**Kick-off: chest of drawers for the painted bedroom range**

Our bedroom customers need a chest of drawers for a family's folded clothes and bedding, with separate places for small things. It joins the warm-white range, so it shares the look: moulded edges, ball-shaped feet, brass-coloured handles. We plan 2,000 a year.

**Use**
- At least 160 litres inside the drawers, and at least 300 mm of travel on each.
- 12 kg of clothes in a large drawer, 5 kg in a small one, 45 kg on the top.
- Heated bedrooms, with the humidity swings of the seasons.

**Room**
- No more than 1,150 mm wide, 550 mm deep and 1,400 mm high, handles included.
- It arrives built. Two people carry it upstairs, so what they lift in one go stays under 80 kg.
- The owner may finish the job at home with household tools.

**Safety**
- ASTM F2057-23, not fixed to the wall. People leave drawers open while they pack, so it must stand with all of them out. In the hardest case they are empty, the rear is raised 11 mm as on carpet, and a 27.2 kg child hangs on the front edge of any one.
- Supply a wall restraint to ASTM F3096, good for a 267 N pull. It must suit studs 406 mm apart and masonry, and one person must be able to tighten and release it.

**Maker and money**
- The maker is a batch furniture factory that works in wood. It has no cabinetmakers to fit drawers by hand, and we can pay for one small metal tool.
- Aim for a factory cost of 320 euros, packed.

---

**1. What decides the design**

The child is the hard case. 27.2 kg is 267 N. On a top drawer pulled out 350 mm it acts 352 mm ahead of the front feet's edge, and the raised rear adds 34 mm: 267 × 0.385 = 103 Nm. Open drawers also carry their own weight forward. Full drawers come close behind: 58 kg of clothes in all six, 172 mm ahead with the rear raised, makes 98 Nm.

**2. Four wide drawers under two small ones**

- A low chest, three rows of two at the full 1,150 mm, holds only about 123 litres with drawers of this height and length.
- Pairs in all five rows hold 163 litres but need eight more slides.
- Four wide drawers and a top row of two small ones hold 4 × 39.2 + 2 × 13.2 = 183 litres on twelve slides.
- One more wide row would make the chest 1,457 mm high, over the limit.

The wide openings are 826 × 203 mm and the small ones 404 × 170 mm. The chest is 1,016 wide, 483 deep and 1,236 high. The knobs end 12 mm behind the top's front edge.

**3. How far a drawer runs**

Wooden runners let a drawer droop and drop out near full travel. Ball-bearing slides with full extension keep it level, and a release lever lets it lift out for carrying.

- 300 mm slides give the travel, but the shorter boxes hold 155 litres.
- 400 mm slides add 13 Nm to the child's moment and take over 10 Nm from what holds the chest, as the open drawers' own weight moves forward. That uses up the margin found below.
- 350 mm slides meet both needs, with boxes 356 mm long.

**4. Keeping it on its feet**

An interlock that allows one open drawer goes against the way people pack. A wall strap alone fails the unanchored test.

- **Feet forward.** The front balls reach as far as the top's edge, which puts the tipping line 0.5 mm behind the case front. Each millimetre forward is worth 1.25 Nm, from 987 N of chest and 267 N of child.
- **Steel low at the back.** Three flats, 120 × 10 × 872 mm, weigh 8.2 kg each. Together they give 241 N × 0.418 m = 101 Nm. From the masses of the pieces I estimate 121 Nm in all, against 103. Two bars would leave 87 Nm, and the chest would fall.
- **A deeper case is no substitute.** The limit allows 67 mm more. Even if all 76 kg of unballasted chest moved back that far, it would gain 50 Nm on the 20 it has.

The bars are stock hot-rolled flats, 4 mm apart to allow for rolling tolerance and coating. Their ends lie in housings 11 mm deep in the rear posts.

**5. A frame that stands on its feet**

An 18 mm sheet side would stand 22 mm outside the feet's centres, and that offset would bend the base. I use beech posts 62 mm wide, directly over the feet. A wide drawer's load goes from slide to bearer to post, and through the base to the foot.

- All nine cross rails share one 40 × 18 mm section, and every frame joint uses 8 × 30 mm dowels in pairs. That keeps cutters and jigs few, which serves the cost aim.
- Side panels and back are 6 mm MDF. They stop the frame from racking.
- The front base moulding runs through under both posts, so the front feet's nuts sit in solid wood.
- The feet screw into tee nuts by hand. The chest can travel on its flat base.

**6. Inset drawers without hand fitting**

Inset faces suit the traditional look but show every error in their 2.5 mm gaps. So the face is separate from the box. Its 4 mm screws and the M4 knob screws pass through 8 mm holes in the box front, and the face shifts 2 mm each way before it is tightened.

- The box is pine with machine-cut half-blind dovetails. The tails flare against the pull of the hand, and their round backs bottom in the sockets, which sets the width.
- Each slide gets 13 mm. A 12.7 mm slide can float outward but must not be squeezed.
- Bottoms are 6 mm plywood, with a batten under each wide one.
- The raised border is a mitred beech strip, 12 × 5 mm. Routing it from the face would need thicker sheet and leave round inner corners.

**7. The wall restraint**

Two releasable straps, 406 mm apart, join brackets on the top rear rail to brackets on the wall. The wall screws sit 1,100 mm above the floor and the chest's brackets 102 mm higher, so the straps tighten as soon as the chest leans. The back is recessed 10 mm to house them. Two notches in the top, 60 × 16 mm, let a hand draw the tails tight and a finger release them.

**8. Making it at 2,000 a year**

| Pieces | Material and process | What it asks of the shape |
|---|---|---|
| Posts, rails, bearers | Beech, sawn, routed where grooved, bored in jigs | Stopped grooves with round ends in the posts, clear of dowels |
| Top | 25 mm MDF, sawn, drilled, moulded and notched on the router | Radii of stock cutters |
| Base mouldings | Beech, same profile | Same cutters as the top |
| Panels, back, faces, drawer bottoms | MDF, plywood for the bottoms; sawn, drilled where needed | Stock thicknesses; room in the grooves |
| Drawer walls | Pine, sawn and routed; backs to be stamped in ink | Sockets that match the tails |
| Feet | Beech, turned from glued blanks | A flat for the glide |
| Ballast | Steel flat, sawn, drilled, painted | A stock section |
| Knobs | Zinc, die-cast, brass plated | 3 mm walls, draft, cored stem |

Cost decides MDF for the broad painted surfaces and pine for the boxes. The knobs, 20,000 a year, take the one metal tool.

Bought: slides, screws, washers, dowels, tee nuts, hanger bolts, glides, straps, brackets and plugs.

**9. Order of assembly**

1. Glue up the two ends, each with posts, side rails, bearers and panel.
2. Glue the upper frame: two dividers, the centre bearer and four rails.
3. Join the ends with this frame and the remaining rails.
4. Glue the base round its dust panel, fit the tee nuts, then glue and screw it under the case.
5. Dowel and screw on the top from below.
6. Fit the slides, then the ballast, then the back, then the restraints.
7. Stamp the box backs with 12 or 5 kg. Glue each drawer box round its bottom, then add its beaded face, knobs and inner slide rails.
8. Screw in the feet, slide in the drawers, shim the faces and tighten them. For transport the feet come off again, and the owner refits them.

**10. Check against the brief**

- **Look:** met, with warm-white paint, moulded top and base, ball feet and brass-plated knobs.
- **Size:** met, 1,016 × 483 × 1,236 mm over everything, knobs included, within 1,150 × 550 × 1,400.
- **Volume:** met, 183 litres against 160.
- **Travel:** met, 350 mm on all six drawers, where 300 is asked.
- **Clothes:** met for strength. The bottoms are rated 150 N wide and 60 N small, for clothes of 118 and 49 N. Spread over the 330 mm span, the rated load makes under 1.5 MPa, and plywood bears tens. The slides carry 45 kg a pair, or about 34 kg after the reduction for a drawer wider than its slides are long; a wide drawer and its clothes weigh under 20 kg. Sag is to be tested.
- **Top, 45 kg:** met for strength. If the MDF alone spans 826 mm, the stress is about 2 MPa, and MDF this thick bears about 18. Sag is to be tested.
- **Carrying:** the whole chest weighs 101 kg. With the drawers out I estimate 70 kg, under 80; to be weighed.
- **Unanchored stability:** met by calculation, 121 against 103 Nm with the child and 98 Nm with the clothes; to be tested, as is the slides' hold under the child. At the front of the cabinet rails the child puts 267 × 0.373 = 100 Nm on a pair, but the rated 34 kg, spread in the drawer, only 58 Nm. Before release the supplier must confirm that static load, or stronger slides must go in. The 18 Nm margin depends on the steel and on the feet's position.
- **Wall restraint:** each strap is rated 540 N against 267 N. The brackets, their screws in rail and stud, and the plugs in masonry are to be tested at that pull. The plugs are not for plasterboard. The 406 mm spacing suits the studs, and one person can reach the straps through the notches.
- **Owner's work:** met. The feet turn in by hand; the wall brackets need a drill and a screwdriver.
- **Humidity:** to be tested, above all at the drawers' 2.5 mm gaps.
- **Tooling and labour:** met. The knob's die is the one metal tool, and the faces are shimmed and screwed tight, not planed to fit.
- **Cost:** not costed. Parts, labour and packing must be priced against the 320 euros before release. The steel and the twelve slides are the items to watch.

Known weak spot: with all six drawers out and filled to their full rating, 720 N, on carpet, the chest just tips, 124 against 121 Nm. A child on top of that leaves 106 Nm to the straps, or 106 / 0.44 / 2 = 120 N each. Both cases rely on the owner fitting the restraint. The second is what the restraint is for. The first is 73 kg, a quarter more than the brief's 58 kg, with which the chest stands by itself, 98 against 121 Nm. So each drawer is to be marked for 12 or 5 kg, not for what its bottom bears. The figure isn't in the model yet and must be added: stamped in permanent ink high on the inside of the box back, which faces the owner when the drawer is out. A rubber stamp does it, so the knob's die stays the one metal tool.

design.py (build123d, millimetres) builds the pieces and their assembly, and ends with product, the parts list, where each made piece names the folder of its shop programs. Its other words: bodies: what moves as one, the first standing still; joins: how the copies of a body hold; joints: a tree, each at 0 in the pose drawn; flexible: thin and springy; stops: copies that meet at the end of a range; order: each copy with the way it comes from, and how far; show: about six seconds of the product at work; in_place: wound, tied or threaded where it sits; carries: the load of its use; yearly: how many are made in a year; spec: the ratings, loads, sizes and flows of such a product. Part 1 of 2:

FILE: design.py
"""Six-drawer painted chest on bun feet."""
from collections import namedtuple
from math import acos, atan, degrees, radians, sin, sqrt, tan

from build123d import *


# Case: x from the middle, y from its front, z from its underside; the height follows the front's proportions
CASE_W = 950
CASE_D = 450
POST_W = 62
FRONT_POST_D, REAR_POST_D = 40, 56
RAIL_T = 18
RAIL_D = 40
EDGE_R = 1.5  # eased edges, which mark the seams of the frame
WIDE_H, SMALL_H = 203, 170  # drawer openings
WIDE_ROWS = 4
WIDE_W = CASE_W - 2 * POST_W
SMALL_W = (WIDE_W - RAIL_T) / 2
SILL_Z = [RAIL_T + row * (WIDE_H + RAIL_T) for row in range(WIDE_ROWS + 1)]
CASE_H = SILL_Z[-1] + SMALL_H + RAIL_T
RAIL_Z = [z - RAIL_T / 2 for z in SILL_Z + [CASE_H]]
REAR_RAIL_Z = [RAIL_Z[0], RAIL_Z[-2], RAIL_Z[-1]]
DIVIDER_Z = SILL_Z[-1] + SMALL_H / 2
POST_X = (CASE_W - POST_W) / 2
REAR_POST_Y = CASE_D - REAR_POST_D
SIDE_L = REAR_POST_Y - FRONT_POST_D
SIDE_Y = FRONT_POST_D + SIDE_L / 2
SIDE_RAIL_T, SIDE_RAIL_H, SIDE_SET_BACK = 22, 80, 2
SIDE_X = (CASE_W - SIDE_RAIL_T) / 2 - SIDE_SET_BACK
PANEL_T, PANEL_GROOVE, GROOVE_R = 6, 10, 3
PANEL_GROOVE_L = CASE_H - 2 * (SIDE_RAIL_H - PANEL_GROOVE - GROOVE_R)
BACK_T, BACK_REBATE, BACK_RECESS = 6, 30, 10  # the wall restraint lies in the recess
BACK_W, BACK_Y = WIDE_W + 2 * BACK_REBATE - 1, CASE_D - BACK_RECESS - BACK_T
# Counterweight to ASTM F2057: unanchored, on carpet and with all drawers out and empty, the chest bears a 27.2 kg child on one
BALLAST_T, BALLAST_H, BALLAST_LAP, BALLAST_BARS = 10, 120, 23, 3
BALLAST_PITCH = BALLAST_H + 4  # room for the width of hot-rolled flats to EN 10058, and their coat
BALLAST_Z = [RAIL_T + (bar + 0.5) * BALLAST_PITCH for bar in range(BALLAST_BARS)]
FRONT_RAIL_Y, REAR_RAIL_Y = RAIL_D / 2, BACK_Y - RAIL_D / 2
BEARER_H, UPPER_BEARER_T = 60, 30  # the middle upper bearer takes slide screws from both faces
BEARER_X = (WIDE_W + RAIL_T) / 2
FIT, ROOM = 0.2, 1  # play across a glued joint, and at a panel's edge
HOUSING_H, HOUSING_D, HOUSING_R = BALLAST_BARS * BALLAST_PITCH, BALLAST_T + ROOM, 6  # in the rear posts, for the counterweight's ends
BALLAST_Y = BACK_Y - HOUSING_D + BALLAST_T

# Top and base, with the same moulding: a rounded nose, a ledge and an ovolo
BOARD_T = 25
NOSE_R, LEDGE, OVOLO_R = 5, 7, 12
TOP_W, TOP_D = 1016, 483
TOP_OVER, BASE_OVER = (TOP_W - CASE_W) / 2, 28
BASE_L, BASE_W = CASE_W + 2 * BASE_OVER, BASE_OVER + POST_W
DUST_T, DUST_GROOVE, GROOVER_R = 6, 8, 25
DUST_Z = (BOARD_T - DUST_T - FIT) / 2
DUST_END_X, DUST_END_Y = WIDE_W / 2 + DUST_GROOVE, CASE_D - BASE_W + DUST_GROOVE
BASE_DOWEL_X = 465  # middle of the pair in a front corner
BASE_REAR_Y = CASE_D - BASE_W / 2

# Feet
BALL_D, FOOT_H = 94, 96
NECK_D, COLLAR_D = 55, 60
GLIDE_D, GLIDE_T, GLIDE_RECESS = 30, 3, 1
FOOT_Y = [BALL_D / 2 - TOP_OVER, CASE_D - BALL_D / 2]  # the balls stand as far out as the top's edges
SOLE_Z, COLLAR_Z = GLIDE_T - BALL_D / 2, FOOT_H - BALL_D / 2  # from the ball's centre
SOLE_R, NECK_Z = sqrt(BALL_D**2 / 4 - SOLE_Z**2), sqrt(BALL_D**2 - NECK_D**2) / 2
BOLT_D, BOLT_OUT, BOLT_IN, BOLT_PILOT, BOLT_ROOM = 8, 24, 36, 6, 5  # hanger bolt M8 x 60
NUT_H, NUT_FLANGE, NUT_T, NUT_BARREL, NUT_HOLE = 15, 22, 1.5, 9.8, 10  # tee nut M8 x 15
CASE_Z = FOOT_H + BOARD_T

# Full-extension ball-bearing slide 45 x 350
SLIDE_L, SLIDE_T, SLIDE_BALL, SLIDE_BALL_Z, SLIDE_HOLE = 350, 1.2, 3.5, 7.6, 4.5
SLIDE_DEEP = 13  # as fitted: the 12.7 slide floats to 13.2, and must never be squeezed
CABINET_RAIL_H, MIDDLE_RAIL_H, INNER_RAIL_H = 45, 37.4, 29.8
SLIDE_SET_BACK = 3  # behind the drawer's face, so that the slide's own stop ends the stroke
CABINET_HOLES, INNER_HOLES = [37, 165, 325], [35, 175, 315]
STAGE = SLIDE_L / 2  # travel of each of its two stages
MIDDLE_WEB_Z, STOP_X, STOP_H, STOP_SIZE, STOP_SPREAD, LATCH_L = 3.4, -8, 3, 5, 20, 50

# Drawers
GAP = 2.5
BEAD_W, BEAD_H, BEAD_R, BEAD_PROUD = 12, 5, 3, 1
FACE_T, WALL_T, END_T, BOTTOM_T, BOTTOM_GROOVE = 15, 16, 13, 6, 6  # face, sides, box front and back, bottom
BOX_LIFT = 10  # above its sill
SLIDE_UP = SMALL_H / 2 - BOX_LIFT  # above the box's underside: midway up a divider, which so fits either way up
TAIL_PITCH, TAIL_W, TAIL_L, TAIL_T, TAIL_R, TAIL_ANGLE = 35, 22, 8, 12, 6, 14  # half-blind machine dovetails
STIFFENER_W, STIFFENER_T = 60, 12
BOX_Y, BOX_L = BEAD_H - BEAD_PROUD + FACE_T, SLIDE_L + 2 * SLIDE_SET_BACK
BOX_IN = BOX_L - 2 * END_T
BOTTOM_Z = (TAIL_PITCH - BOTTOM_T) / 2  # the groove runs out behind the lowest tail
SLIDE_Z = [z + BOX_LIFT + SLIDE_UP for z in SILL_Z]
KNOB_D, KNOB_SPREAD = 29, 628
KNOB_L, CROWN_R, RIM_R, KNOB_WALL, STEM_D, STEM_DRAFT = 25, 19, 6, 3, 12, 1
CROWN_ANGLE = degrees(acos((KNOB_D / 2 - RIM_R) / (CROWN_R - RIM_R)))  # where the rim's arc meets the crown's
RIM_Z = KNOB_L - CROWN_R + (CROWN_R - RIM_R) * sin(radians(CROWN_ANGLE))
KNOB_THREAD, KNOB_THREAD_L, KNOB_CORE, KNOB_CORE_L, KNOB_HOLE = 4, 13, 3.3, 16, 4.5  # M4
KNOB_PIN_D, KNOB_PIN_TIP = 3, 2.4  # cored hole
Drawer = namedtuple("Drawer", "name w h tails knob_x packing")  # packing: how far its bearers stand into the opening
WIDE = Drawer("Wide", WIDE_W, WIDE_H, 5, [-KNOB_SPREAD / 2, KNOB_SPREAD / 2], 0)
SMALL = Drawer("Small", SMALL_W, SMALL_H, 4, [0], (UPPER_BEARER_T - RAIL_T) / 2)

# Fixings
DOWEL_D, DOWEL_L, DOWEL_SPREAD, UPRIGHT_SPREAD = 8, 30, 20, 32  # a pair lies closer in a flat rail than in an upright one
DOWEL_DEEP = DOWEL_L / 2 + ROOM
DIVIDER_DOWEL_IN = 11  # what a thin rail takes of the divider's dowel
SIDE_DOWEL_Z = 36  # middle of a side rail's pair, from its outer edge
Screw = namedtuple("Screw", "d length pilot hole")
PanScrew = namedtuple("PanScrew", "d length pilot head head_h")
SLIDE_SCREW, FACE_SCREW = PanScrew(4, 14, 2.8, 8, 1.5), PanScrew(4, 25, 2.8, 14, 2.5)
TOP_SCREW, BASE_SCREW = Screw(4, 35, 2.8, 4.5), Screw(4, 40, 2.8, 4.5)
BACK_SCREW, GLIDE_SCREW = Screw(3, 25, 2.1, 3.5), Screw(3, 20, 2.1, 3.5)
KNOB_SCREW_L, WASHER_D, WASHER_BORE, WASHER_T = 40, 16, 4.3, 1.2
FLOAT_HOLE = 8  # in a box's front: the face shifts 2 each way, until its gaps are even
RAIL_SCREW_X = [-330, -110, 110, 330]
SIDE_FIX_SPREAD = 200  # screws from the base, and dowels into the top
BACK_SCREW_X, BACK_SCREW_Z = [-375, -125, 125, 375], [410, 620, 830, 1040]
FACE_SCREW_EDGE = 40

# Wall restraint to ASTM F3096, two sets: a bracket on the chest, one for the wall, and a strap that is drawn tight between them
STUD_PITCH = 406  # 16 in
WALL_SCREW_Z = 1100  # above the floor: below the chest's brackets, so that the straps hold the rear down
BRACKET_PITCH = CASE_Z + RAIL_Z[-1] - WALL_SCREW_Z
BRACKET_W, BRACKET_T, BRACKET_END, BRACKET_DROP, BRACKET_LEG, BRACKET_BAR = 20, 2, 18, 12, 7.5, 3
STRAP_W, STRAP_T, STRAP_L, STRAP_HEAD, STRAP_HEAD_H, STRAP_PLAY = 7.6, 1.6, 500, 12, 8, 0.5
STRAP_LOOP = BRACKET_PITCH + BRACKET_T
NOTCH_W, NOTCH_D, NOTCH_R = 60, BACK_RECESS + BACK_T, 8  # in the top's rear edge, for a strap's head and a finger on each side of it
PLUG_D, PLUG_L, PLUG_BORE = 8, 40, 4  # a standard 8 mm plug, for screws of 4.5 to 6
WALL_SCREW, WALL_HOLE = PanScrew(5, 50, 3.5, 10, 3.7), 5.5

LEFT, RIGHT, FRONT, REAR, DOWN, UP = (-1, 0, 0), (1, 0, 0), (0, -1, 0), (0, 1, 0), (0, 0, -1), (0, 0, 1)
ON_FLOOR = (Align.CENTER, Align.CENTER, Align.MIN)
HANGING = (Align.CENTER, Align.CENTER, Align.MAX)
ON_EDGE = (Align.CENTER, Align.MIN, Align.MIN)


def pair(middle, spread):
    return [middle - spread / 2, middle + spread / 2]


SIDE_FIX_Y = pair(SIDE_Y, SIDE_FIX_SPREAD)
SIDE_JOINT_Z = [SIDE_DOWEL_Z, CASE_H - SIDE_DOWEL_Z]
STRAP_X = pair(0, STUD_PITCH)
POST_SCREW_X = pair(0, WIDE_W + BACK_REBATE)
BACK_SCREWS = [(x, z) for x in POST_SCREW_X for z in BACK_SCREW_Z] + [(x, z) for x in BACK_SCREW_X for z in REAR_RAIL_Z]


def holes(points, face, d, depth):
    """Holes into the face that looks toward `face`."""
    with Locations(*[Plane(point, z_dir=face) for point in points]):
        Hole(d / 2, depth)


def pilots(points, face, screw, passed):
    """Pilot holes for screws that have passed through so much already."""
    holes(points, face, screw.pilot, screw.length - passed)


def countersinks(points, face, screw, depth):
    with Locations(*[Plane(point, z_dir=face) for point in points]):
        CounterSinkHole(screw.hole / 2, screw.d, depth, 90)


def mitre(x, hand):
    """Cuts off at 45 degrees the end whose long point is at x."""
    split(bisect_by=Plane((x, 0, 0), z_dir=(-hand, -1, 0)))


# ---- Case


def post(hand, depth, away, rail_y, rail_z, foot_y):
    """The grooved face lies on y = 0 and the post toward `away`; hand is 1 on the right."""
    face, side_x = (0, -away, 0), hand * (SIDE_X - POST_X)
    with BuildPart() as p:
        with BuildSketch(), Locations((0, away * depth / 2)):
            RectangleRounded(POST_W, depth, EDGE_R)
        extrude(amount=CASE_H)
        with BuildSketch(Plane.XZ), Locations((side_x, CASE_H / 2)):  # panel groove
            RectangleRounded(PANEL_T + FIT, PANEL_GROOVE_L, GROOVE_R)
        extrude(amount=PANEL_GROOVE, both=True, mode=Mode.SUBTRACT)
        holes([(side_x, 0, z) for mid in SIDE_JOINT_Z for z in pair(mid, UPRIGHT_SPREAD)], face, DOWEL_D, DOWEL_DEEP)
        holes([(hand * (BEARER_X - POST_X), 0, z) for mid in SLIDE_Z for z in pair(mid, UPRIGHT_SPREAD)], face, DOWEL_D, DOWEL_DEEP)
        holes([(-hand * POST_W / 2, y, z) for y in pair(rail_y, DOWEL_SPREAD) for z in rail_z], (-hand, 0, 0), DOWEL_D, DOWEL_DEEP)
        holes([(0, foot_y, 0)], DOWN, NUT_HOLE, BOLT_ROOM)  # over the foot's bolt
    return p.part


def front_post(hand):
    return post(hand, FRONT_POST_D, -1, FRONT_RAIL_Y - FRONT_POST_D, RAIL_Z, FOOT_Y[0] - FRONT_POST_D)


def make_front_left_post():
    return front_post(-1)


def make_front_right_post():
    return front_post(1)


def rear_post(hand):  # rebated for the back, with a housing under it for the ballast's ends
    floor, edge = BACK_Y - REAR_POST_Y, -hand * POST_W / 2
    with BuildPart() as p:
        add(post(hand, REAR_POST_D, 1, REAR_RAIL_Y - REAR_POST_Y, REAR_RAIL_Z, FOOT_Y[1] - REAR_POST_Y))
        with Locations((edge, floor, 0)):
            Box(2 * BACK_REBATE, BACK_T + BACK_RECESS, CASE_H, align=ON_EDGE, mode=Mode.SUBTRACT)
        with BuildSketch(Plane.XZ.offset(-floor)), Locations((edge, RAIL_T)):
            RectangleRounded(2 * BACK_REBATE, HOUSING_H, HOUSING_R, align=(Align.CENTER, Align.MIN))
        extrude(amount=HOUSING_D, mode=Mode.SUBTRACT)
        pilots([(edge + hand * BACK_REBATE / 2, floor, z) for z in BACK_SCREW_Z], REAR, BACK_SCREW, BACK_T)
        pilots([(edge + hand * BACK_REBATE / 2, floor - HOUSING_D, z) for z in BALLAST_Z], REAR, TOP_SCREW, BALLAST_T)
    return p.part


def make_rear_left_post():
    return rear_post(-1)


def make_rear_right_post():
    return rear_post(1)


def rail(length=WIDE_W, dowel_deep=DOWEL_DEEP):
    with BuildPart() as p:
        with BuildSketch(Plane.YZ):
            RectangleRounded(RAIL_D, RAIL_T, EDGE_R)
        extrude(amount=length / 2, both=True)
        for end in (-1, 1):
            holes([(end * length / 2, y, 0) for y in pair(0, DOWEL_SPREAD)], (end, 0, 0), DOWEL_D, dowel_deep)
    return p.part


def divider_holes(up):
    holes([(0, y, up * RAIL_T / 2) for y in pair(0, DOWEL_SPREAD)], (0, 0, up), DOWEL_D, DIVIDER_DOWEL_IN + ROOM)


def rear_rail(front_rail):
    with BuildPart() as p:
        add(front_rail)
        pilots([(x, RAIL_D / 2, 0) for x in BACK_SCREW_X], REAR, BACK_SCREW, BACK_T)
    return p.part


def make_drawer_rail():
    return rail()


def make_bottom_front_rail():
    with BuildPart() as p:
        add(rail())
        pilots([(x, 0, -RAIL_T / 2) for x in RAIL_SCREW_X], DOWN, BASE_SCREW, BOARD_T)
    return p.part


def make_upper_front_rail():
    with BuildPart() as p:
        add(rail())
        divider_holes(1)
    return p.part


def make_top_front_rail():
    with BuildPart() as p:
        add(rail())
        divider_holes(-1)
        countersinks([(x, 0, -RAIL_T / 2) for x in RAIL_SCREW_X], DOWN, TOP_SCREW, RAIL_T)
    return p.part


def make_bottom_rear_rail():
    return rear_rail(make_bottom_front_rail())


def make_upper_rear_rail():
    return rear_rail(make_upper_front_rail())


def make_top_rear_rail():
    with BuildPart() as p:
        add(rear_rail(make_top_front_rail()))
        pilots([(x, RAIL_D / 2, 0) for x in STRAP_X], REAR, TOP_SCREW, BRACKET_T + BACK_T)
    return p.part


def make_divider():
    """Lies along x, which points up in the case."""
    with BuildPart() as p:
        add(rail(SMALL_H, DOWEL_L - DIVIDER_DOWEL_IN + ROOM))
        holes([(x, RAIL_D / 2, 0) for x in pair(0, UPRIGHT_SPREAD)], REAR, DOWEL_D, DOWEL_DEEP)
    return p.part


def bearer(thickness):
    """The slide's pilots are bored from both ends, so that it fits either way round."""
    with BuildPart() as p:
        Box(thickness, SIDE_L, BEARER_H)
        for end in (-1, 1):
            holes([(0, end * SIDE_L / 2, z) for z in pair(0, UPRIGHT_SPREAD)], (0, end, 0), DOWEL_D, DOWEL_DEEP)
            holes([(thickness / 2, end * (BOX_Y + SLIDE_SET_BACK + y - SIDE_Y), 0) for y in CABINET_HOLES], RIGHT, SLIDE_SCREW.pilot, thickness)
    return p.part


def make_slide_bearer():
    return bearer(RAIL_T)


def make_upper_bearer():
    return bearer(UPPER_BEARER_T)


def side_rail(fixing_d, fixing_deep):
    """Stands on its outer edge, with the panel's groove on top."""
    with BuildPart() as p:
        with BuildSketch(Plane.XZ):
            RectangleRounded(SIDE_RAIL_T, SIDE_RAIL_H, EDGE_R, align=(Align.CENTER, Align.MIN))
            with Locations((0, SIDE_RAIL_H)):
                Rectangle(PANEL_T + FIT, 2 * PANEL_GROOVE, mode=Mode.SUBTRACT)
        extrude(amount=SIDE_L / 2, both=True)
        for end in (-1, 1):
            holes([(0, end * SIDE_L / 2, z) for z in pair(SIDE_DOWEL_Z, UPRIGHT_SPREAD)], (0, end, 0), DOWEL_D, DOWEL_DEEP)
        holes([(0, y - SIDE_Y, 0) for y in SIDE_FIX_Y], DOWN, fixing_d, fixing_deep)
    return p.part


def make_lower_side_rail():
    return side_rail(BASE_SCREW.pilot, BASE_SCREW.length - BOARD_T)


def make_upper_side_rail():
    return side_rail(DOWEL_D, DOWEL_DEEP)


def make_side_panel():
    with BuildPart() as p:
        Box(PANEL_T, SIDE_L + 2 * (PANEL_GROOVE - ROOM), CASE_H - 2 * (SIDE_RAIL_H - PANEL_GROOVE + ROOM))
    return p.part


def make_back():
    with BuildPart() as p:
        with Locations((0, 0, CASE_H / 2)):
            Box(BACK_W, BACK_T, CASE_H - ROOM, align=(Align.CENTER, Align.MAX, Align.CENTER))
        countersinks([(x, 0, z) for x, z in BACK_SCREWS], REAR, BACK_SCREW, BACK_T)
        holes([(x, 0, RAIL_Z[-1]) for x in STRAP_X], REAR, TOP_SCREW.hole, BACK_T)
    return p.part


def make_ballast():
    """One of the steel flats that are screwed across the rear posts, inside the back."""
    with BuildPart() as p:
        with BuildSketch(Plane.YZ):
            RectangleRounded(BALLAST_T, BALLAST_H, EDGE_R, align=(Align.MAX, Align.CENTER))
        extrude(amount=WIDE_W / 2 + BALLAST_LAP, both=True)
        countersinks([(x, 0, 0) for x in POST_SCREW_X], REAR, TOP_SCREW, BALLAST_T)
    return p.part


# ---- Top, base and feet


def moulded_board(width, length):
    """Lies along x, with its moulded edge on y = 0."""
    step = BOARD_T - OVOLO_R
    with BuildPart() as p:
        with BuildSketch(Plane.YZ):
            with BuildLine():
                Polyline((0, step - NOSE_R), (0, 0), (width, 0), (width, BOARD_T), (LEDGE + OVOLO_R, BOARD_T))
                RadiusArc((LEDGE, step), (LEDGE + OVOLO_R, BOARD_T), OVOLO_R)
                Line((NOSE_R, step), (LEDGE, step))
                RadiusArc((0, step - NOSE_R), (NOSE_R, step), NOSE_R)
            make_face()
        extrude(amount=length / 2, both=True)
    return p.part


def moulded_slab(width, length):
    """The same, with the moulding returned round both ends."""
    with BuildPart() as p:
        add(moulded_board(width, length))
        for hand in (-1, 1):
            add(Pos(hand * length / 2, width / 2) * Rot(0, 0, hand * 90) * moulded_board(length, width), mode=Mode.INTERSECT)
    return p.part


def make_top():
    with BuildPart() as p:
        add(moulded_slab(TOP_D, TOP_W))
        with BuildSketch(), Locations(*[(x, TOP_D) for x in STRAP_X]):  # notches over the wall restraints
            RectangleRounded(NOTCH_W, 2 * NOTCH_D, NOTCH_R)
        extrude(amount=BOARD_T, mode=Mode.SUBTRACT)
        pilots([(x, TOP_OVER + y, 0) for x in RAIL_SCREW_X for y in (FRONT_RAIL_Y, REAR_RAIL_Y)], DOWN, TOP_SCREW, RAIL_T)
        holes([(x, TOP_OVER + y, 0) for x in (-SIDE_X, SIDE_X) for y in SIDE_FIX_Y], DOWN, DOWEL_D, DOWEL_DEEP)
    return p.part


def stopped_groove(start, end):  # for the dust panel; it runs out short of the dowels
    with BuildSketch(mode=Mode.PRIVATE) as sweep_of_cutter, Locations(((start + end) / 2, BASE_W - DUST_GROOVE + GROOVER_R)):
        SlotCenterToCenter(end - start, 2 * GROOVER_R)
    extrude(Pos(0, 0, DUST_Z) * sweep_of_cutter.sketch, DUST_T + FIT, mode=Mode.SUBTRACT)


def nut_seats(points):
    with Locations(*[(x, y, BOARD_T) for x, y in points]):
        CounterBoreHole(NUT_HOLE / 2, (NUT_FLANGE + ROOM) / 2, NUT_T, BOARD_T)

def make_front_base_moulding():
    """Runs through under both posts, so that the feet's nuts sit in solid wood."""
    with BuildPart() as p:
        add(moulded_slab(BASE_W, BASE_L))
        stopped_groove(-DUST_END_X, DUST_END_X)
        nut_seats([(x, BASE_OVER + FOOT_Y[0]) for x in (-POST_X, POST_X)])
        countersinks([(x, BASE_OVER + FRONT_RAIL_Y, 0) for x in RAIL_SCREW_X], DOWN, BASE_SCREW, BOARD_T)
        holes([(hand * x, BASE_W, BOARD_T / 2) for hand in (-1, 1) for x in pair(BASE_DOWEL_X, DOWEL_SPREAD)], REAR, DOWEL_D, DOWEL_DEEP)
    return p.part

def make_right_base_moulding():
    """x runs from the case's front to its rear."""
    start = BASE_W - BASE_OVER
    with BuildPart() as p:
        add(Pos((start + CASE_D) / 2, 0) * moulded_board(BASE_W, CASE_D - start))
        stopped_groove(0, DUST_END_Y)
        nut_seats([(FOOT_Y[1], BASE_L / 2 - POST_X)])
        countersinks([(x, BASE_L / 2 - SIDE_X, 0) for x in SIDE_FIX_Y], DOWN, BASE_SCREW, BOARD_T)
        holes([(start, BASE_L / 2 - y, BOARD_T / 2) for y in pair(BASE_DOWEL_X, DOWEL_SPREAD)], LEFT, DOWEL_D, DOWEL_DEEP)
        holes([(x, BASE_W, BOARD_T / 2) for x in pair(BASE_REAR_Y, DOWEL_SPREAD)], REAR, DOWEL_D, DOWEL_DEEP)
    return p.part


def make_left_base_moulding():
    return mirror(make_right_base_moulding(), Plane.YZ)


def make_rear_base_rail():
    with BuildPart() as p:
        Box(WIDE_W, BASE_W, BOARD_T, align=ON_FLOOR)
        with Locations((0, -BASE_W / 2, DUST_Z)):
            Box(WIDE_W, 2 * DUST_GROOVE, DUST_T + FIT, align=ON_FLOOR, mode=Mode.SUBTRACT)
        countersinks([(x, REAR_RAIL_Y - BASE_REAR_Y, 0) for x in RAIL_SCREW_X], DOWN, BASE_SCREW, BOARD_T)
        for end in (-1, 1):
            holes([(end * WIDE_W / 2, y, BOARD_T / 2) for y in pair(0, DOWEL_SPREAD)], (end, 0, 0), DOWEL_D, DOWEL_DEEP)
    return p.part


def make_dust_panel():
    lap = 2 * (DUST_GROOVE - ROOM)
    with BuildPart() as p:
        Box(WIDE_W + lap, CASE_D - BASE_W - POST_W + lap, DUST_T, align=ON_FLOOR)
    return p.part


def make_foot():
    neck, top = (NECK_D / 2, NECK_Z), (NECK_D / 2, COLLAR_Z)
    with BuildPart() as p:
        with BuildSketch(Plane.XZ):
            with BuildLine():
                Polyline(top, (0, COLLAR_Z), (0, SOLE_Z), (SOLE_R, SOLE_Z))
                ThreePointArc((SOLE_R, SOLE_Z), (BALL_D / 2, 0), neck)
                ThreePointArc(neck, (COLLAR_D / 2, (NECK_Z + COLLAR_Z) / 2), top)
            make_face()
        revolve(axis=Axis.Z)
        holes([(0, 0, COLLAR_Z)], UP, BOLT_PILOT, BOLT_IN + 2)
        pilots([(0, 0, SOLE_Z)], DOWN, GLIDE_SCREW, GLIDE_T - GLIDE_RECESS)
    return p.part


# ---- Drawers: each wall lies flat, inside up, with its lower edge on y = 0


def box_size(drawer):
    return drawer.w - 2 * (drawer.packing + SLIDE_DEEP), drawer.tails * TAIL_PITCH


def face_size(drawer):
    return drawer.w - 2 * GAP, drawer.h - 2 * GAP


def face_middle(drawer):
    return drawer.h / 2 - BOX_LIFT


def face_screws(drawer):
    w, h = box_size(drawer)
    return [(x, y) for x in pair(0, w / 2) for y in (FACE_SCREW_EDGE, h - FACE_SCREW_EDGE)]


def tail_y(drawer):
    return [(k + 0.5) * TAIL_PITCH for k in range(drawer.tails)]


def bottom_groove(length, thickness):
    with Locations((0, BOTTOM_Z, thickness - BOTTOM_GROOVE)):
        Box(length, BOTTOM_T + FIT, BOTTOM_GROOVE, align=ON_EDGE, mode=Mode.SUBTRACT)


def drawer_side(drawer):
    """The round backs of its tails fill the sockets and bottom in them, which sets the box's width."""
    with BuildPart() as p:
        with BuildSketch(Plane.YZ.offset(BOX_IN / 2 + TAIL_L)), Locations(*[(y, 0) for y in tail_y(drawer)]):
            RectangleRounded(TAIL_W - FIT, 2 * TAIL_T, TAIL_R)
        extrude(amount=-TAIL_L, taper=TAIL_ANGLE)
        split(bisect_by=Plane.XY)
        mirror(about=Plane.YZ)
        Box(BOX_IN, box_size(drawer)[1], WALL_T, align=ON_EDGE)
        bottom_groove(BOX_L, WALL_T)
        pilots([(x - SLIDE_L / 2, SLIDE_UP, 0) for x in INNER_HOLES], DOWN, SLIDE_SCREW, SLIDE_T)
    return p.part


def box_back(drawer):
    w, h = box_size(drawer)
    with BuildPart() as p:
        Box(w, h, END_T, align=ON_EDGE)
        with BuildSketch(Plane.XY.offset(END_T - TAIL_L)), Locations(*[(x, y) for x in pair(0, w) for y in tail_y(drawer)]):
            RectangleRounded(2 * TAIL_T, TAIL_W, TAIL_R)
        extrude(amount=TAIL_L, taper=TAIL_ANGLE, mode=Mode.SUBTRACT)
        bottom_groove(w, END_T)
    return p.part


def box_front(drawer):
    """The face's screws and the knobs' float in its holes, and are tightened once the face is shimmed in its opening."""
    with BuildPart() as p:
        add(box_back(drawer))
        holes([(x, y, END_T) for x, y in face_screws(drawer)], UP, FLOAT_HOLE, END_T)
        holes([(x, face_middle(drawer), END_T) for x in drawer.knob_x], UP, FLOAT_HOLE, END_T)
    return p.part


def drawer_bottom(drawer):
    lap = 2 * (BOTTOM_GROOVE - ROOM)
    with BuildPart() as p:
        Box(box_size(drawer)[0] - 2 * WALL_T + lap, BOX_IN + lap, BOTTOM_T, align=ON_FLOOR)
    return p.part


def drawer_face(drawer):
    with BuildPart() as p:
        Box(*face_size(drawer), FACE_T, align=ON_FLOOR)
        holes([(x, 0, 0) for x in drawer.knob_x], DOWN, KNOB_HOLE, FACE_T)
        pilots([(x, y - face_middle(drawer), 0) for x, y in face_screws(drawer)], DOWN, FACE_SCREW, END_T)
    return p.part


def bead_section():
    with BuildSketch() as section:
        Rectangle(BEAD_W, BEAD_H, align=Align.MIN)
        fillet(section.vertices().group_by(Axis.Y)[-1], BEAD_R)
    return section.sketch


def bead(length):
    with BuildPart() as p:
        extrude(Plane.YZ * bead_section(), length / 2, both=True)
        for hand in (-1, 1):
            mitre(hand * length / 2, hand)
    return p.part


def make_wide_drawer_side():
    return drawer_side(WIDE)


def make_small_drawer_side():
    return drawer_side(SMALL)


def make_wide_box_back():
    return box_back(WIDE)


def make_small_box_back():
    return box_back(SMALL)


def make_wide_box_front():
    return box_front(WIDE)


def make_small_box_front():
    return box_front(SMALL)


def make_wide_drawer_bottom():
    return drawer_bottom(WIDE)


def make_small_drawer_bottom():
    return drawer_bottom(SMALL)


def make_wide_drawer_face():
    return drawer_face(WIDE)


def make_small_drawer_face():
    return drawer_face(SMALL)


def make_wide_long_bead():
    return bead(face_size(WIDE)[0])


def make_wide_short_bead():
    return bead(face_size(WIDE)[1])


def make_small_long_bead():
    return bead(face_size(SMALL)[0])


def make_small_short_bead():
    return bead(face_size(SMALL)[1])


def make_stiffener():
    with BuildPart() as p:
        Box(STIFFENER_W, BOX_IN - ROOM, STIFFENER_T, align=ON_FLOOR)
    return p.part


def knob_casting():  # a domed shell on a drafted stem
    r, stem_l = KNOB_D / 2, KNOB_L - KNOB_WALL
    with BuildPart() as p:
        with BuildSketch(Plane.XZ) as section:
            with BuildLine():
                for inset in (0, KNOB_WALL):
                    CenterArc((r - RIM_R, RIM_Z), RIM_R - inset, 0, CROWN_ANGLE)
                    CenterArc((0, KNOB_L - CROWN_R), CROWN_R - inset, CROWN_ANGLE, 90 - CROWN_ANGLE)
                CenterArc((r - KNOB_WALL / 2, RIM_Z), KNOB_WALL / 2, 180, 180)
                Line((0, stem_l), (0, KNOB_L))
            make_face()
            Polygon((0, 0), (STEM_D / 2, 0), (STEM_D / 2 + stem_l * tan(radians(STEM_DRAFT)), stem_l), (0, stem_l), align=None)
            fillet(section.vertices().sort_by_distance((STEM_D / 2, stem_l, 0))[0], KNOB_WALL / 3)
        revolve(axis=Axis.Z)
        Cone(KNOB_PIN_D / 2, KNOB_PIN_TIP / 2, stem_l, align=ON_FLOOR, mode=Mode.SUBTRACT)
    return p.part


def make_knob():
    with BuildPart() as p:
        add(knob_casting())
        holes([(0, 0, 0)], DOWN, KNOB_CORE, KNOB_CORE_L)
        holes([(0, 0, 0)], DOWN, KNOB_THREAD, KNOB_THREAD_L)
    return p.part


# ---- Bought parts


def slide_channel(height, web, lip, turned, back, front):
    """One rolled rail: it runs to -x from the slide's front, and z points at the drawer."""
    with BuildPart() as p:
        with BuildSketch(Plane.YZ.offset(back)), Locations((0, (web + lip) / 2)):
            Rectangle(height, abs(lip - web))
            Rectangle(height - 2 * SLIDE_T, abs(lip - web) - 2 * SLIDE_T, mode=Mode.SUBTRACT)
            with Locations((0, SLIDE_T if web < lip else -SLIDE_T)):
                Rectangle(height - 2 * SLIDE_T - 2 * turned, abs(lip - web), mode=Mode.SUBTRACT)
        extrude(amount=front - back)
    return p.part


def ball_rows(rail_h, x, length, mode):
    """The two rows of balls between the middle rail and a neighbour, or their tracks."""
    with Locations(*[(x, y, SLIDE_BALL_Z) for y in pair(0, (rail_h + MIDDLE_RAIL_H) / 2 - SLIDE_T)]):
        Cylinder(SLIDE_BALL / 2 + (0.05 if mode == Mode.SUBTRACT else 0), length, rotation=(0, 90, 0), mode=mode)


def stop_tabs(x, ys, z, height):
    with Locations(*[(x, y, z) for y in ys]):
        Box(STOP_SIZE, STOP_SIZE, height, align=(Align.MIN, Align.CENTER, Align.MIN))


def make_slide_cabinet_rail():
    with BuildPart() as p:
        add(slide_channel(CABINET_RAIL_H, 0, 10.9, 1.5, -SLIDE_L, 0))
        ball_rows(CABINET_RAIL_H, -SLIDE_L / 2, SLIDE_L, Mode.SUBTRACT)
        with Locations((SLIDE_T / 2 - SLIDE_L, 0, 0)):
            Box(SLIDE_T, CABINET_RAIL_H / 3, SLIDE_DEEP - STOP_H, align=ON_FLOOR)  # rear stop
        stop_tabs(STOP_X, pair(0, STOP_SPREAD), 0, STOP_H)
        holes([(-x, 0, 0) for x in CABINET_HOLES], DOWN, SLIDE_HOLE, SLIDE_T)
    return p.part


def make_slide_middle_rail():
    with BuildPart() as p:
        add(slide_channel(MIDDLE_RAIL_H, MIDDLE_WEB_Z, 11.3, 1.5, SLIDE_T - SLIDE_L, -1))
        holes([(-x, 0, 0) for x in CABINET_HOLES], DOWN, 10, SLIDE_DEEP)  # the screws pass through
        ball_rows(CABINET_RAIL_H, -0.74 * SLIDE_L, 0.44 * SLIDE_L, Mode.ADD)
        ball_rows(INNER_RAIL_H, -0.26 * SLIDE_L, 0.44 * SLIDE_L, Mode.ADD)
        stop_tabs(STOP_X - STAGE - STOP_SIZE, pair(0, STOP_SPREAD), MIDDLE_WEB_Z / 2, MIDDLE_WEB_Z / 2)
        stop_tabs(STOP_X, [0], MIDDLE_WEB_Z, STOP_SIZE)  # catches the release lever
    return p.part


def make_slide_inner_rail():
    with BuildPart() as p:
        add(slide_channel(INNER_RAIL_H, SLIDE_DEEP, 5.2, 0, SLIDE_T - SLIDE_L, 0))
        ball_rows(INNER_RAIL_H, -SLIDE_L / 2, SLIDE_L, Mode.SUBTRACT)
        holes([(-x, 0, SLIDE_DEEP) for x in INNER_HOLES], UP, SLIDE_HOLE, SLIDE_T)
    return p.part


def make_slide_release_lever():
    """A springy pawl on the inner rail: it rides in over the middle rail's tab, and butts on it at full stroke."""
    tip, web = STOP_X - STAGE, SLIDE_DEEP - SLIDE_T
    upper = [(tip - LATCH_L, web), (tip - 0.8 * LATCH_L, web), (tip, SLIDE_BALL_Z)]
    with BuildPart() as p:
        with BuildSketch(Plane.XZ):
            Polygon(*upper, *[(x, z - SLIDE_T) for x, z in reversed(upper)], align=None)
        extrude(amount=STOP_SIZE, both=True)
    return p.part


def make_wood_screw(screw):
    r, length = screw.d / 2, screw.length
    with BuildPart() as p:
        with BuildSketch(Plane.XZ):
            Polygon((0, 0), (0, -length), (r, 1.2 * screw.d - length), (r, -r), (2 * r, 0), align=None)
        revolve(axis=Axis.Z)
    return p.part


def make_pan_screw(screw):
    r, length = screw.d / 2, screw.length
    with BuildPart() as p:
        with BuildSketch(Plane.XZ):
            Polygon((0, 0), (0, -length), (r, 1.2 * screw.d - length), (r, 0), align=None)
        revolve(axis=Axis.Z)
        Cylinder(screw.head / 2, screw.head_h, align=ON_FLOOR)
        fillet(p.edges().sort_by(Axis.Z)[-1], screw.head_h / 2)
    return p.part


def make_knob_screw():
    with BuildPart() as p:
        Cylinder(4, 3.1, align=ON_FLOOR)
        fillet(p.edges().sort_by(Axis.Z)[-1], 1.8)
        Cylinder(KNOB_THREAD / 2, KNOB_SCREW_L, align=HANGING)
    return p.part


def make_dowel():  # drawn without its glue flutes
    with BuildPart() as p:
        Cylinder(DOWEL_D / 2, DOWEL_L)
        chamfer(p.edges().filter_by(GeomType.CIRCLE), 1)
    return p.part


def make_hanger_bolt():  # 30 of wood thread and a plain neck, drawn as one plain shank
    with BuildPart() as p, Locations((0, 0, -BOLT_IN)):
        Cylinder(BOLT_D / 2, BOLT_IN + BOLT_OUT, align=ON_FLOOR)
    return p.part


def make_tee_nut():  # four prongs, 7 long, bite into the wood and keep it from turning; drawn without them
    with BuildPart() as p, Locations((0, 0, NUT_T)):
        Cylinder(NUT_FLANGE / 2, NUT_T, align=HANGING)
        Cylinder(NUT_BARREL / 2, NUT_H, align=HANGING)
        Hole(BOLT_D / 2)
    return p.part


def make_washer():
    with BuildPart() as p:
        Cylinder(WASHER_D / 2, WASHER_T, align=ON_FLOOR)
        Hole(WASHER_BORE / 2)
    return p.part


def make_glide():
    with BuildPart() as p:
        Cylinder(GLIDE_D / 2, GLIDE_T, align=ON_FLOOR)
        fillet(p.edges().sort_by(Axis.Z)[0], GLIDE_T / 2)
        countersinks([(0, 0, GLIDE_RECESS)], DOWN, GLIDE_SCREW, GLIDE_T)
    return p.part


def bracket():
    """A steel angle with its screw's hole at the origin; the strap goes round the bar beyond the slot in its leg."""
    with BuildPart() as p:
        with Locations((0, 0, -BRACKET_DROP)):
            Box(BRACKET_W, BRACKET_T, BRACKET_DROP + BRACKET_END, align=ON_EDGE)
            Box(BRACKET_W, BRACKET_LEG, BRACKET_T, align=ON_EDGE)
        with Locations((0, BRACKET_T, -BRACKET_DROP)):
            Box(STRAP_W + 2 * ROOM, BRACKET_LEG - BRACKET_BAR - BRACKET_T, BRACKET_T, align=ON_EDGE, mode=Mode.SUBTRACT)
    return p.part


def make_chest_bracket():
    with BuildPart() as p:
        add(bracket())
        countersinks([(0, BRACKET_T, 0)], REAR, TOP_SCREW, BRACKET_T)
    return p.part


def make_wall_bracket():
    with BuildPart() as p:
        add(bracket())
        holes([(0, BRACKET_T, 0)], REAR, WALL_HOLE, BRACKET_T)
    return p.part


def make_strap():  # a toothed loop with a ratchet head on top, drawn closed and without the tail that leaves the head upward
    inside = BRACKET_BAR + 2 * STRAP_PLAY
    with BuildPart() as p:
        with Locations((0, -(inside + STRAP_T) / 2, STRAP_LOOP / 2)):
            Box(STRAP_HEAD, STRAP_HEAD, STRAP_HEAD_H, align=ON_FLOOR)
            Box(STRAP_W + 2 * STRAP_PLAY, 2 * STRAP_T, STRAP_HEAD_H, align=ON_FLOOR, mode=Mode.SUBTRACT)  # the tail's slot
            Box(STRAP_W, STRAP_T, 2 * STRAP_HEAD_H)  # the tail, as far as the head's top
        with BuildSketch(Plane.YZ):
            RectangleRounded(inside + 2 * STRAP_T, STRAP_LOOP + 2 * STRAP_T, STRAP_PLAY + STRAP_T)
            RectangleRounded(inside, STRAP_LOOP, STRAP_PLAY, mode=Mode.SUBTRACT)
        extrude(amount=STRAP_W / 2, both=True)
    return p.part


def make_wall_plug():  # drawn without its barbs
    with BuildPart() as p:
        Cylinder(PLUG_D / 2, PLUG_L, align=HANGING)
        Hole(PLUG_BORE / 2)
    return p.part


# ---- Places


def at(x, y, z, facing=UP):
    """A place in the case, with z of the piece toward `facing`."""
    return Plane((x, y, CASE_Z + z), z_dir=facing).location


def wall(angle, distance):
    """The outer face of a drawer's wall, from the middle of the box: 0 is the back, 180 the front."""
    return Rot(0, 0, angle) * Pos(0, distance) * Rot(90, 0, 0)


def on_face(drawer):
    return Pos(0, -BOX_L / 2, face_middle(drawer)) * Rot(90, 0, 0)


def beads(drawer, angles, across):
    return [box * on_face(drawer) * Rot(0, 0, a) * Pos(0, -across / 2, FACE_T) for box in boxes(drawer) for a in angles]


def boxes(drawer):
    return [box for d, box in DRAWERS if d is drawer]


def slide(drawer, box, hand):
    return box * Plane((hand * (drawer.w / 2 - drawer.packing), -SLIDE_L / 2, SLIDE_UP), FRONT, (-hand, 0, 0)).location


def dowelled(first, second, points, way):
    """Dowels of one joint, whose second piece comes from `way`."""
    return [(first, second, way, at(*point, way)) for point in points]


def case_dowels():
    found = []
    for k, (side, hand) in enumerate((("left", -1), ("right", 1))):
        front_post, rear_post = f"Front {side} post-1", f"Rear {side} post-1"
        spans = [(name, BEARER_X, z) for name, z in zip(BEARERS[k], SLIDE_Z)]
        spans += [(f"{name} side rail-{k + 1}", SIDE_X, z) for name, z in zip(("Lower", "Upper"), SIDE_JOINT_Z)]
        for name, x, mid in spans:
            found += dowelled(front_post, name, [(hand * x, FRONT_POST_D, z) for z in pair(mid, UPRIGHT_SPREAD)], REAR)
            found += dowelled(name, rear_post, [(hand * x, REAR_POST_Y, z) for z in pair(mid, UPRIGHT_SPREAD)], REAR)
        for post_name, names, mid, heights in ((front_post, FRONT_RAILS, FRONT_RAIL_Y, RAIL_Z), (rear_post, REAR_RAILS, REAR_RAIL_Y, REAR_RAIL_Z)):
            for name, z in zip(names, heights):
                first, second = (post_name, name) if side == "left" else (name, post_name)
                found += dowelled(first, second, [(hand * WIDE_W / 2, y, z) for y in pair(mid, DOWEL_SPREAD)], RIGHT)
        found += dowelled(f"Upper side rail-{k + 1}", "Top-1", [(hand * SIDE_X, y, CASE_H) for y in SIDE_FIX_Y], UP)
        found += dowelled(BASE[3], BASE[k + 1], [(hand * WIDE_W / 2, y, -BOARD_T / 2) for y in pair(BASE_REAR_Y, DOWEL_SPREAD)], (hand, 0, 0))
        found += dowelled(BASE[k + 1], BASE[0], [(hand * x, BASE_W - BASE_OVER, -BOARD_T / 2) for x in pair(BASE_DOWEL_X, DOWEL_SPREAD)], FRONT)
    for k, (names, mid, toward) in enumerate(((FRONT_RAILS, FRONT_RAIL_Y, 1), (REAR_RAILS, REAR_RAIL_Y, -1))):
        divider, reach = f"Divider-{k + 1}", (SMALL_H - DOWEL_L) / 2 + DIVIDER_DOWEL_IN
        first, second = (CENTRE_BEARER, divider) if k else (divider, CENTRE_BEARER)
        found += dowelled(first, second, [(0, mid + toward * RAIL_D / 2, z) for z in pair(SLIDE_Z[-1], UPRIGHT_SPREAD)], REAR)
        for name, up in zip(names[-2:], (-1, 1)):
            found += dowelled(divider, name, [(0, y, DIVIDER_Z + up * reach) for y in pair(mid, DOWEL_SPREAD)], (0, 0, up))
    return found


FRONT_RAILS = ["Bottom front rail-1", "Drawer rail-1", "Drawer rail-2", "Drawer rail-3", "Upper front rail-1", "Top front rail-1"]

REAR_RAILS = ["Bottom rear rail-1", "Upper rear rail-1", "Top rear rail-1"]
BASE = ["Front base moulding-1", "Left base moulding-1", "Right base moulding-1", "Rear base rail-1"]
BEARERS = [[f"Slide bearer-{k * WIDE_ROWS + n + 1}" for n in range(WIDE_ROWS)] + [f"Upper bearer-{k + 1}"] for k in (0, 1)]
CENTRE_BEARER = "Upper bearer-3"
DOWELS = case_dowels()
DRAWERS = [(WIDE, at(0, BOX_Y + BOX_L / 2, z + BOX_LIFT)) for z in SILL_Z[:-1]]

DRAWERS += [(SMALL, at(x, BOX_Y + BOX_L / 2, SILL_Z[-1] + BOX_LIFT)) for x in pair(0, SMALL_W + RAIL_T)]
SLIDES = [slide(d, box, hand) for d, box in DRAWERS for hand in (-1, 1)]
BOX_FRONT = wall(180, BOX_L / 2)
KNOB_SEATS = [box * BOX_FRONT * Pos(x, face_middle(d), END_T) for d, box in DRAWERS for x in d.knob_x]
FEET = [Pos(x, y) for y in FOOT_Y for x in (-POST_X, POST_X)]
RAIL_SCREWS = [(x, y) for y in (FRONT_RAIL_Y, REAR_RAIL_Y) for x in RAIL_SCREW_X]
BASE_SCREWS = RAIL_SCREWS + [(x, y) for x in (-SIDE_X, SIDE_X) for y in SIDE_FIX_Y]
# The restraint is drawn as delivered: the wall brackets hang on the straps, and their screws lie in the last drawer, each started in its plug.
# The owner screws these brackets to the wall at WALL_SCREW_Z, legs up, and threads the straps again with the chest 150 from the wall.
# Then the chest is pushed back and the tails are drawn up tight through the top's notches, where a finger can also release the heads.
BRACKETS = [at(x, BACK_Y + BACK_T, RAIL_Z[-1]) for x in STRAP_X]
LEG_UP = Rot(0, 180, 0)
PACKED_TILT = degrees(atan((WALL_SCREW.head - PLUG_D) / 2 / (WALL_SCREW.length + PLUG_L / 2)))  # each lies on its screw's head and its plug's tip
PACKED = [DRAWERS[-1][1] * Pos(x, BOX_IN / 4, BOTTOM_Z + BOTTOM_T) * Rot(90 - PACKED_TILT, 0, 0) * Pos(0, PLUG_D / 2, PLUG_L)
          for x in pair(0, BRACKET_W)]


def put(piece, places):
    return [place * piece for place in places]


if __name__ == "__main__":
    assembly = Compound(children=[
        at(-POST_X, FRONT_POST_D, 0) * make_front_left_post(),  # Front left post-1
        at(POST_X, FRONT_POST_D, 0) * make_front_right_post(),  # Front right post-1
        at(-POST_X, REAR_POST_Y, 0) * make_rear_left_post(),  # Rear left post-1
        at(POST_X, REAR_POST_Y, 0) * make_rear_right_post(),  # Rear right post-1
        *put(make_lower_side_rail(), [at(x, SIDE_Y, 0) for x in (-SIDE_X, SIDE_X)]),  # Lower side rail
        *put(make_upper_side_rail(), [at(x, SIDE_Y, CASE_H) * Rot(0, 180, 0) for x in (-SIDE_X, SIDE_X)]),  # Upper side rail
        *put(make_side_panel(), [at(x, SIDE_Y, CASE_H / 2) for x in (-SIDE_X, SIDE_X)]),  # Side panel
        *put(make_slide_bearer(), [at(x, SIDE_Y, z) for x in (-BEARER_X, BEARER_X) for z in SLIDE_Z[:-1]]),  # Slide bearer
        at(0, FRONT_RAIL_Y, RAIL_Z[0]) * make_bottom_front_rail(),  # Bottom front rail-1
        *put(make_drawer_rail(), [at(0, FRONT_RAIL_Y, z) for z in RAIL_Z[1:-2]]),  # Drawer rail
        at(0, FRONT_RAIL_Y, RAIL_Z[-2]) * make_upper_front_rail(),  # Upper front rail-1
        at(0, FRONT_RAIL_Y, RAIL_Z[-1]) * make_top_front_rail(),  # Top front rail-1
        at(0, REAR_RAIL_Y, RAIL_Z[0]) * make_bottom_rear_rail(),  # Bottom rear rail-1
        at(0, REAR_RAIL_Y, RAIL_Z[-2]) * make_upper_rear_rail(),  # Upper rear rail-1
        at(0, REAR_RAIL_Y, RAIL_Z[-1]) * make_top_rear_rail(),  # Top rear rail-1
        *put(make_divider(), [at(0, y, DIVIDER_Z) * Rot(0, 0, a) * Rot(0, -90, 0) for y, a in ((FRONT_RAIL_Y, 0), (REAR_RAIL_Y, 180))]),  # Divider
        *put(make_upper_bearer(), [at(x, SIDE_Y, SLIDE_Z[-1]) for x in (-BEARER_X, BEARER_X, 0)]),  # Upper bearer
        at(0, BACK_Y + BACK_T, 0) * make_back(),  # Back-1
        *put(make_ballast(), [at(0, BALLAST_Y, z) for z in BALLAST_Z]),  # Ballast
        at(0, -TOP_OVER, CASE_H) * make_top(),  # Top-1
        at(0, -BASE_OVER, -BOARD_T) * make_front_base_moulding(),  # Front base moulding-1
        at(-BASE_L / 2, 0, -BOARD_T) * Rot(0, 0, -90) * make_left_base_moulding(),  # Left base moulding-1
        at(BASE_L / 2, 0, -BOARD_T) * Rot(0, 0, 90) * make_right_base_moulding(),  # Right base moulding-1
        at(0, BASE_REAR_Y, -BOARD_T) * make_rear_base_rail(),  # Rear base rail-1
        at(0, (POST_W + CASE_D - BASE_W) / 2, DUST_Z - BOARD_T) * make_dust_panel(),  # Dust panel-1
        *put(make_foot(), [foot * Pos(0, 0, BALL_D / 2) for foot in FEET]),  # Foot
        *put(make_wide_drawer_side(), [box * wall(a, box_size(WIDE)[0] / 2) for box in boxes(WIDE) for a in (90, -90)]),  # Wide drawer side
        *put(make_wide_box_front(), [box * BOX_FRONT for box in boxes(WIDE)]),  # Wide box front
        *put(make_wide_box_back(), [box * wall(0, BOX_L / 2) for box in boxes(WIDE)]),  # Wide box back
        *put(make_wide_drawer_bottom(), [box * Pos(0, 0, BOTTOM_Z) for box in boxes(WIDE)]),  # Wide drawer bottom
        *put(make_stiffener(), [box * Pos(0, 0, BOTTOM_Z - STIFFENER_T) for box in boxes(WIDE)]),  # Stiffener
        *put(make_wide_drawer_face(), [box * on_face(WIDE) for box in boxes(WIDE)]),  # Wide drawer face
        *put(make_wide_long_bead(), beads(WIDE, (0, 180), face_size(WIDE)[1])),  # Wide long bead
        *put(make_wide_short_bead(), beads(WIDE, (90, -90), face_size(WIDE)[0])),  # Wide short bead
        *put(make_small_drawer_side(), [box * wall(a, box_size(SMALL)[0] / 2) for box in boxes(SMALL) for a in (90, -90)]),  # Small drawer side
        *put(make_small_box_front(), [box * BOX_FRONT for box in boxes(SMALL)]),  # Small box front
        *put(make_small_box_back(), [box * wall(0, BOX_L / 2) for box in boxes(SMALL)]),  # Small box back
        *put(make_small_drawer_bottom(), [box * Pos(0, 0, BOTTOM_Z) for box in boxes(SMALL)]),  # Small drawer bottom
        *put(make_small_drawer_face(), [box * on_face(SMALL) for box in boxes(SMALL)]),  # Small drawer face
        *put(make_small_long_bead(), beads(SMALL, (0, 180), face_size(SMALL)[1])),  # Small long bead
        *put(make_small_short_bead(), beads(SMALL, (90, -90), face_size(SMALL)[0])),  # Small short bead
        *put(make_knob(), [box * on_face(d) * Pos(x, 0, FACE_T) for d, box in DRAWERS for x in d.knob_x]),  # Knob
        *put(make_washer(), KNOB_SEATS),  # Knob washer
        *put(make_knob_screw(), [seat * Pos(0, 0, WASHER_T) for seat in KNOB_SEATS]),  # Knob screw
        *put(make_pan_screw(FACE_SCREW), [box * BOX_FRONT * Pos(x, y, END_T) for d, box in DRAWERS for x, y in face_screws(d)]),  # Face screw
        *put(make_slide_cabinet_rail(), SLIDES),  # Slide cabinet rail
        *put(make_slide_middle_rail(), SLIDES),  # Slide middle rail
        *put(make_slide_inner_rail(), SLIDES),  # Slide inner rail
        *put(make_slide_release_lever(), SLIDES),  # Slide release lever
        *put(make_pan_screw(SLIDE_SCREW), [s * Pos(-x, 0, SLIDE_T) for s in SLIDES for x in CABINET_HOLES]),  # Bearer screw
        *put(make_pan_screw(SLIDE_SCREW), [s * Pos(-x, 0, SLIDE_DEEP - SLIDE_T) * Rot(180, 0, 0) for s in SLIDES for x in INNER_HOLES]),  # Drawer screw
        *put(make_dowel(), [place for *_, place in DOWELS]),  # Dowel
        *put(make_wood_screw(TOP_SCREW), [at(x, y, CASE_H - RAIL_T, DOWN) for x, y in RAIL_SCREWS]),  # Top screw
        *put(make_wood_screw(BASE_SCREW), [at(x, y, -BOARD_T, DOWN) for x, y in BASE_SCREWS]),  # Base screw
        *put(make_wood_screw(BACK_SCREW), [at(x, BACK_Y + BACK_T, z, REAR) for x, z in BACK_SCREWS]),  # Back screw
        *put(make_wood_screw(TOP_SCREW), [at(x, BALLAST_Y, z, REAR) for z in BALLAST_Z for x in POST_SCREW_X]),  # Ballast screw
        *put(make_tee_nut(), [foot * Pos(0, 0, CASE_Z - NUT_T) for foot in FEET]),  # Tee nut
        *put(make_hanger_bolt(), [foot * Pos(0, 0, FOOT_H) for foot in FEET]),  # Hanger bolt
        *put(make_glide(), FEET),  # Glide
        *put(make_wood_screw(GLIDE_SCREW), [foot * Pos(0, 0, GLIDE_RECESS) * Rot(180, 0, 0) for foot in FEET]),  # Glide screw
        *put(make_chest_bracket(), [b * LEG_UP for b in BRACKETS]),  # Chest bracket
        *put(make_wood_screw(TOP_SCREW), [b * Pos(0, BRACKET_T) * Rot(-90, 0, 0) for b in BRACKETS]),  # Strap screw
        *put(make_strap(), [b * Pos(0, BRACKET_LEG - BRACKET_BAR / 2, BRACKET_DROP - STRAP_LOOP / 2) for b in BRACKETS]),  # Anti-tip strap
        *put(make_wall_bracket(), [b * Pos(0, 0, -BRACKET_PITCH) * LEG_UP for b in BRACKETS]),  # Wall bracket
        *put(make_pan_screw(WALL_SCREW), [plug * Pos(0, 0, WALL_SCREW.length - PLUG_L / 2) for plug in PACKED]),  # Wall screw
        *put(make_wall_plug(), PACKED),  # Wall plug
    ])


# ---- Product

WHITE = "#f1f0ec paint"
PLATED = {"material": "zinc steel", "finish": "zinc steel"}
SLIDE = {"bought": f"three-rail ball slide {CABINET_RAIL_H} x {SLIDE_L}, full extension, with release lever, 45 kg a pair", **PLATED}


def made(material, finish, *names):
    return {name: {"folder": name.lower().replace(" ", "_"), "material": material, "finish": finish} for name in names}


def both(*names):
    return [f"{drawer.name} {name}" for drawer in (WIDE, SMALL) for name in names]


def wood_screw(screw):
    return {"bought": f"WOOD {screw.d}x{screw.length}"}


def thread(male, d, pitch, start, end):
    return {"male": male, "d": d, "pitch": pitch, "from": [0, 0, start], "to": [0, 0, end]}


def pan_screw(kind, screw, grams):
    return {"bought": f"{kind} wood screw {screw.d} x {screw.length}, head {screw.head} x {screw.head_h}", **PLATED, "grams": grams,
            "threads": [thread(True, screw.d, -0.45 * screw.d, 0, -screw.length)]}
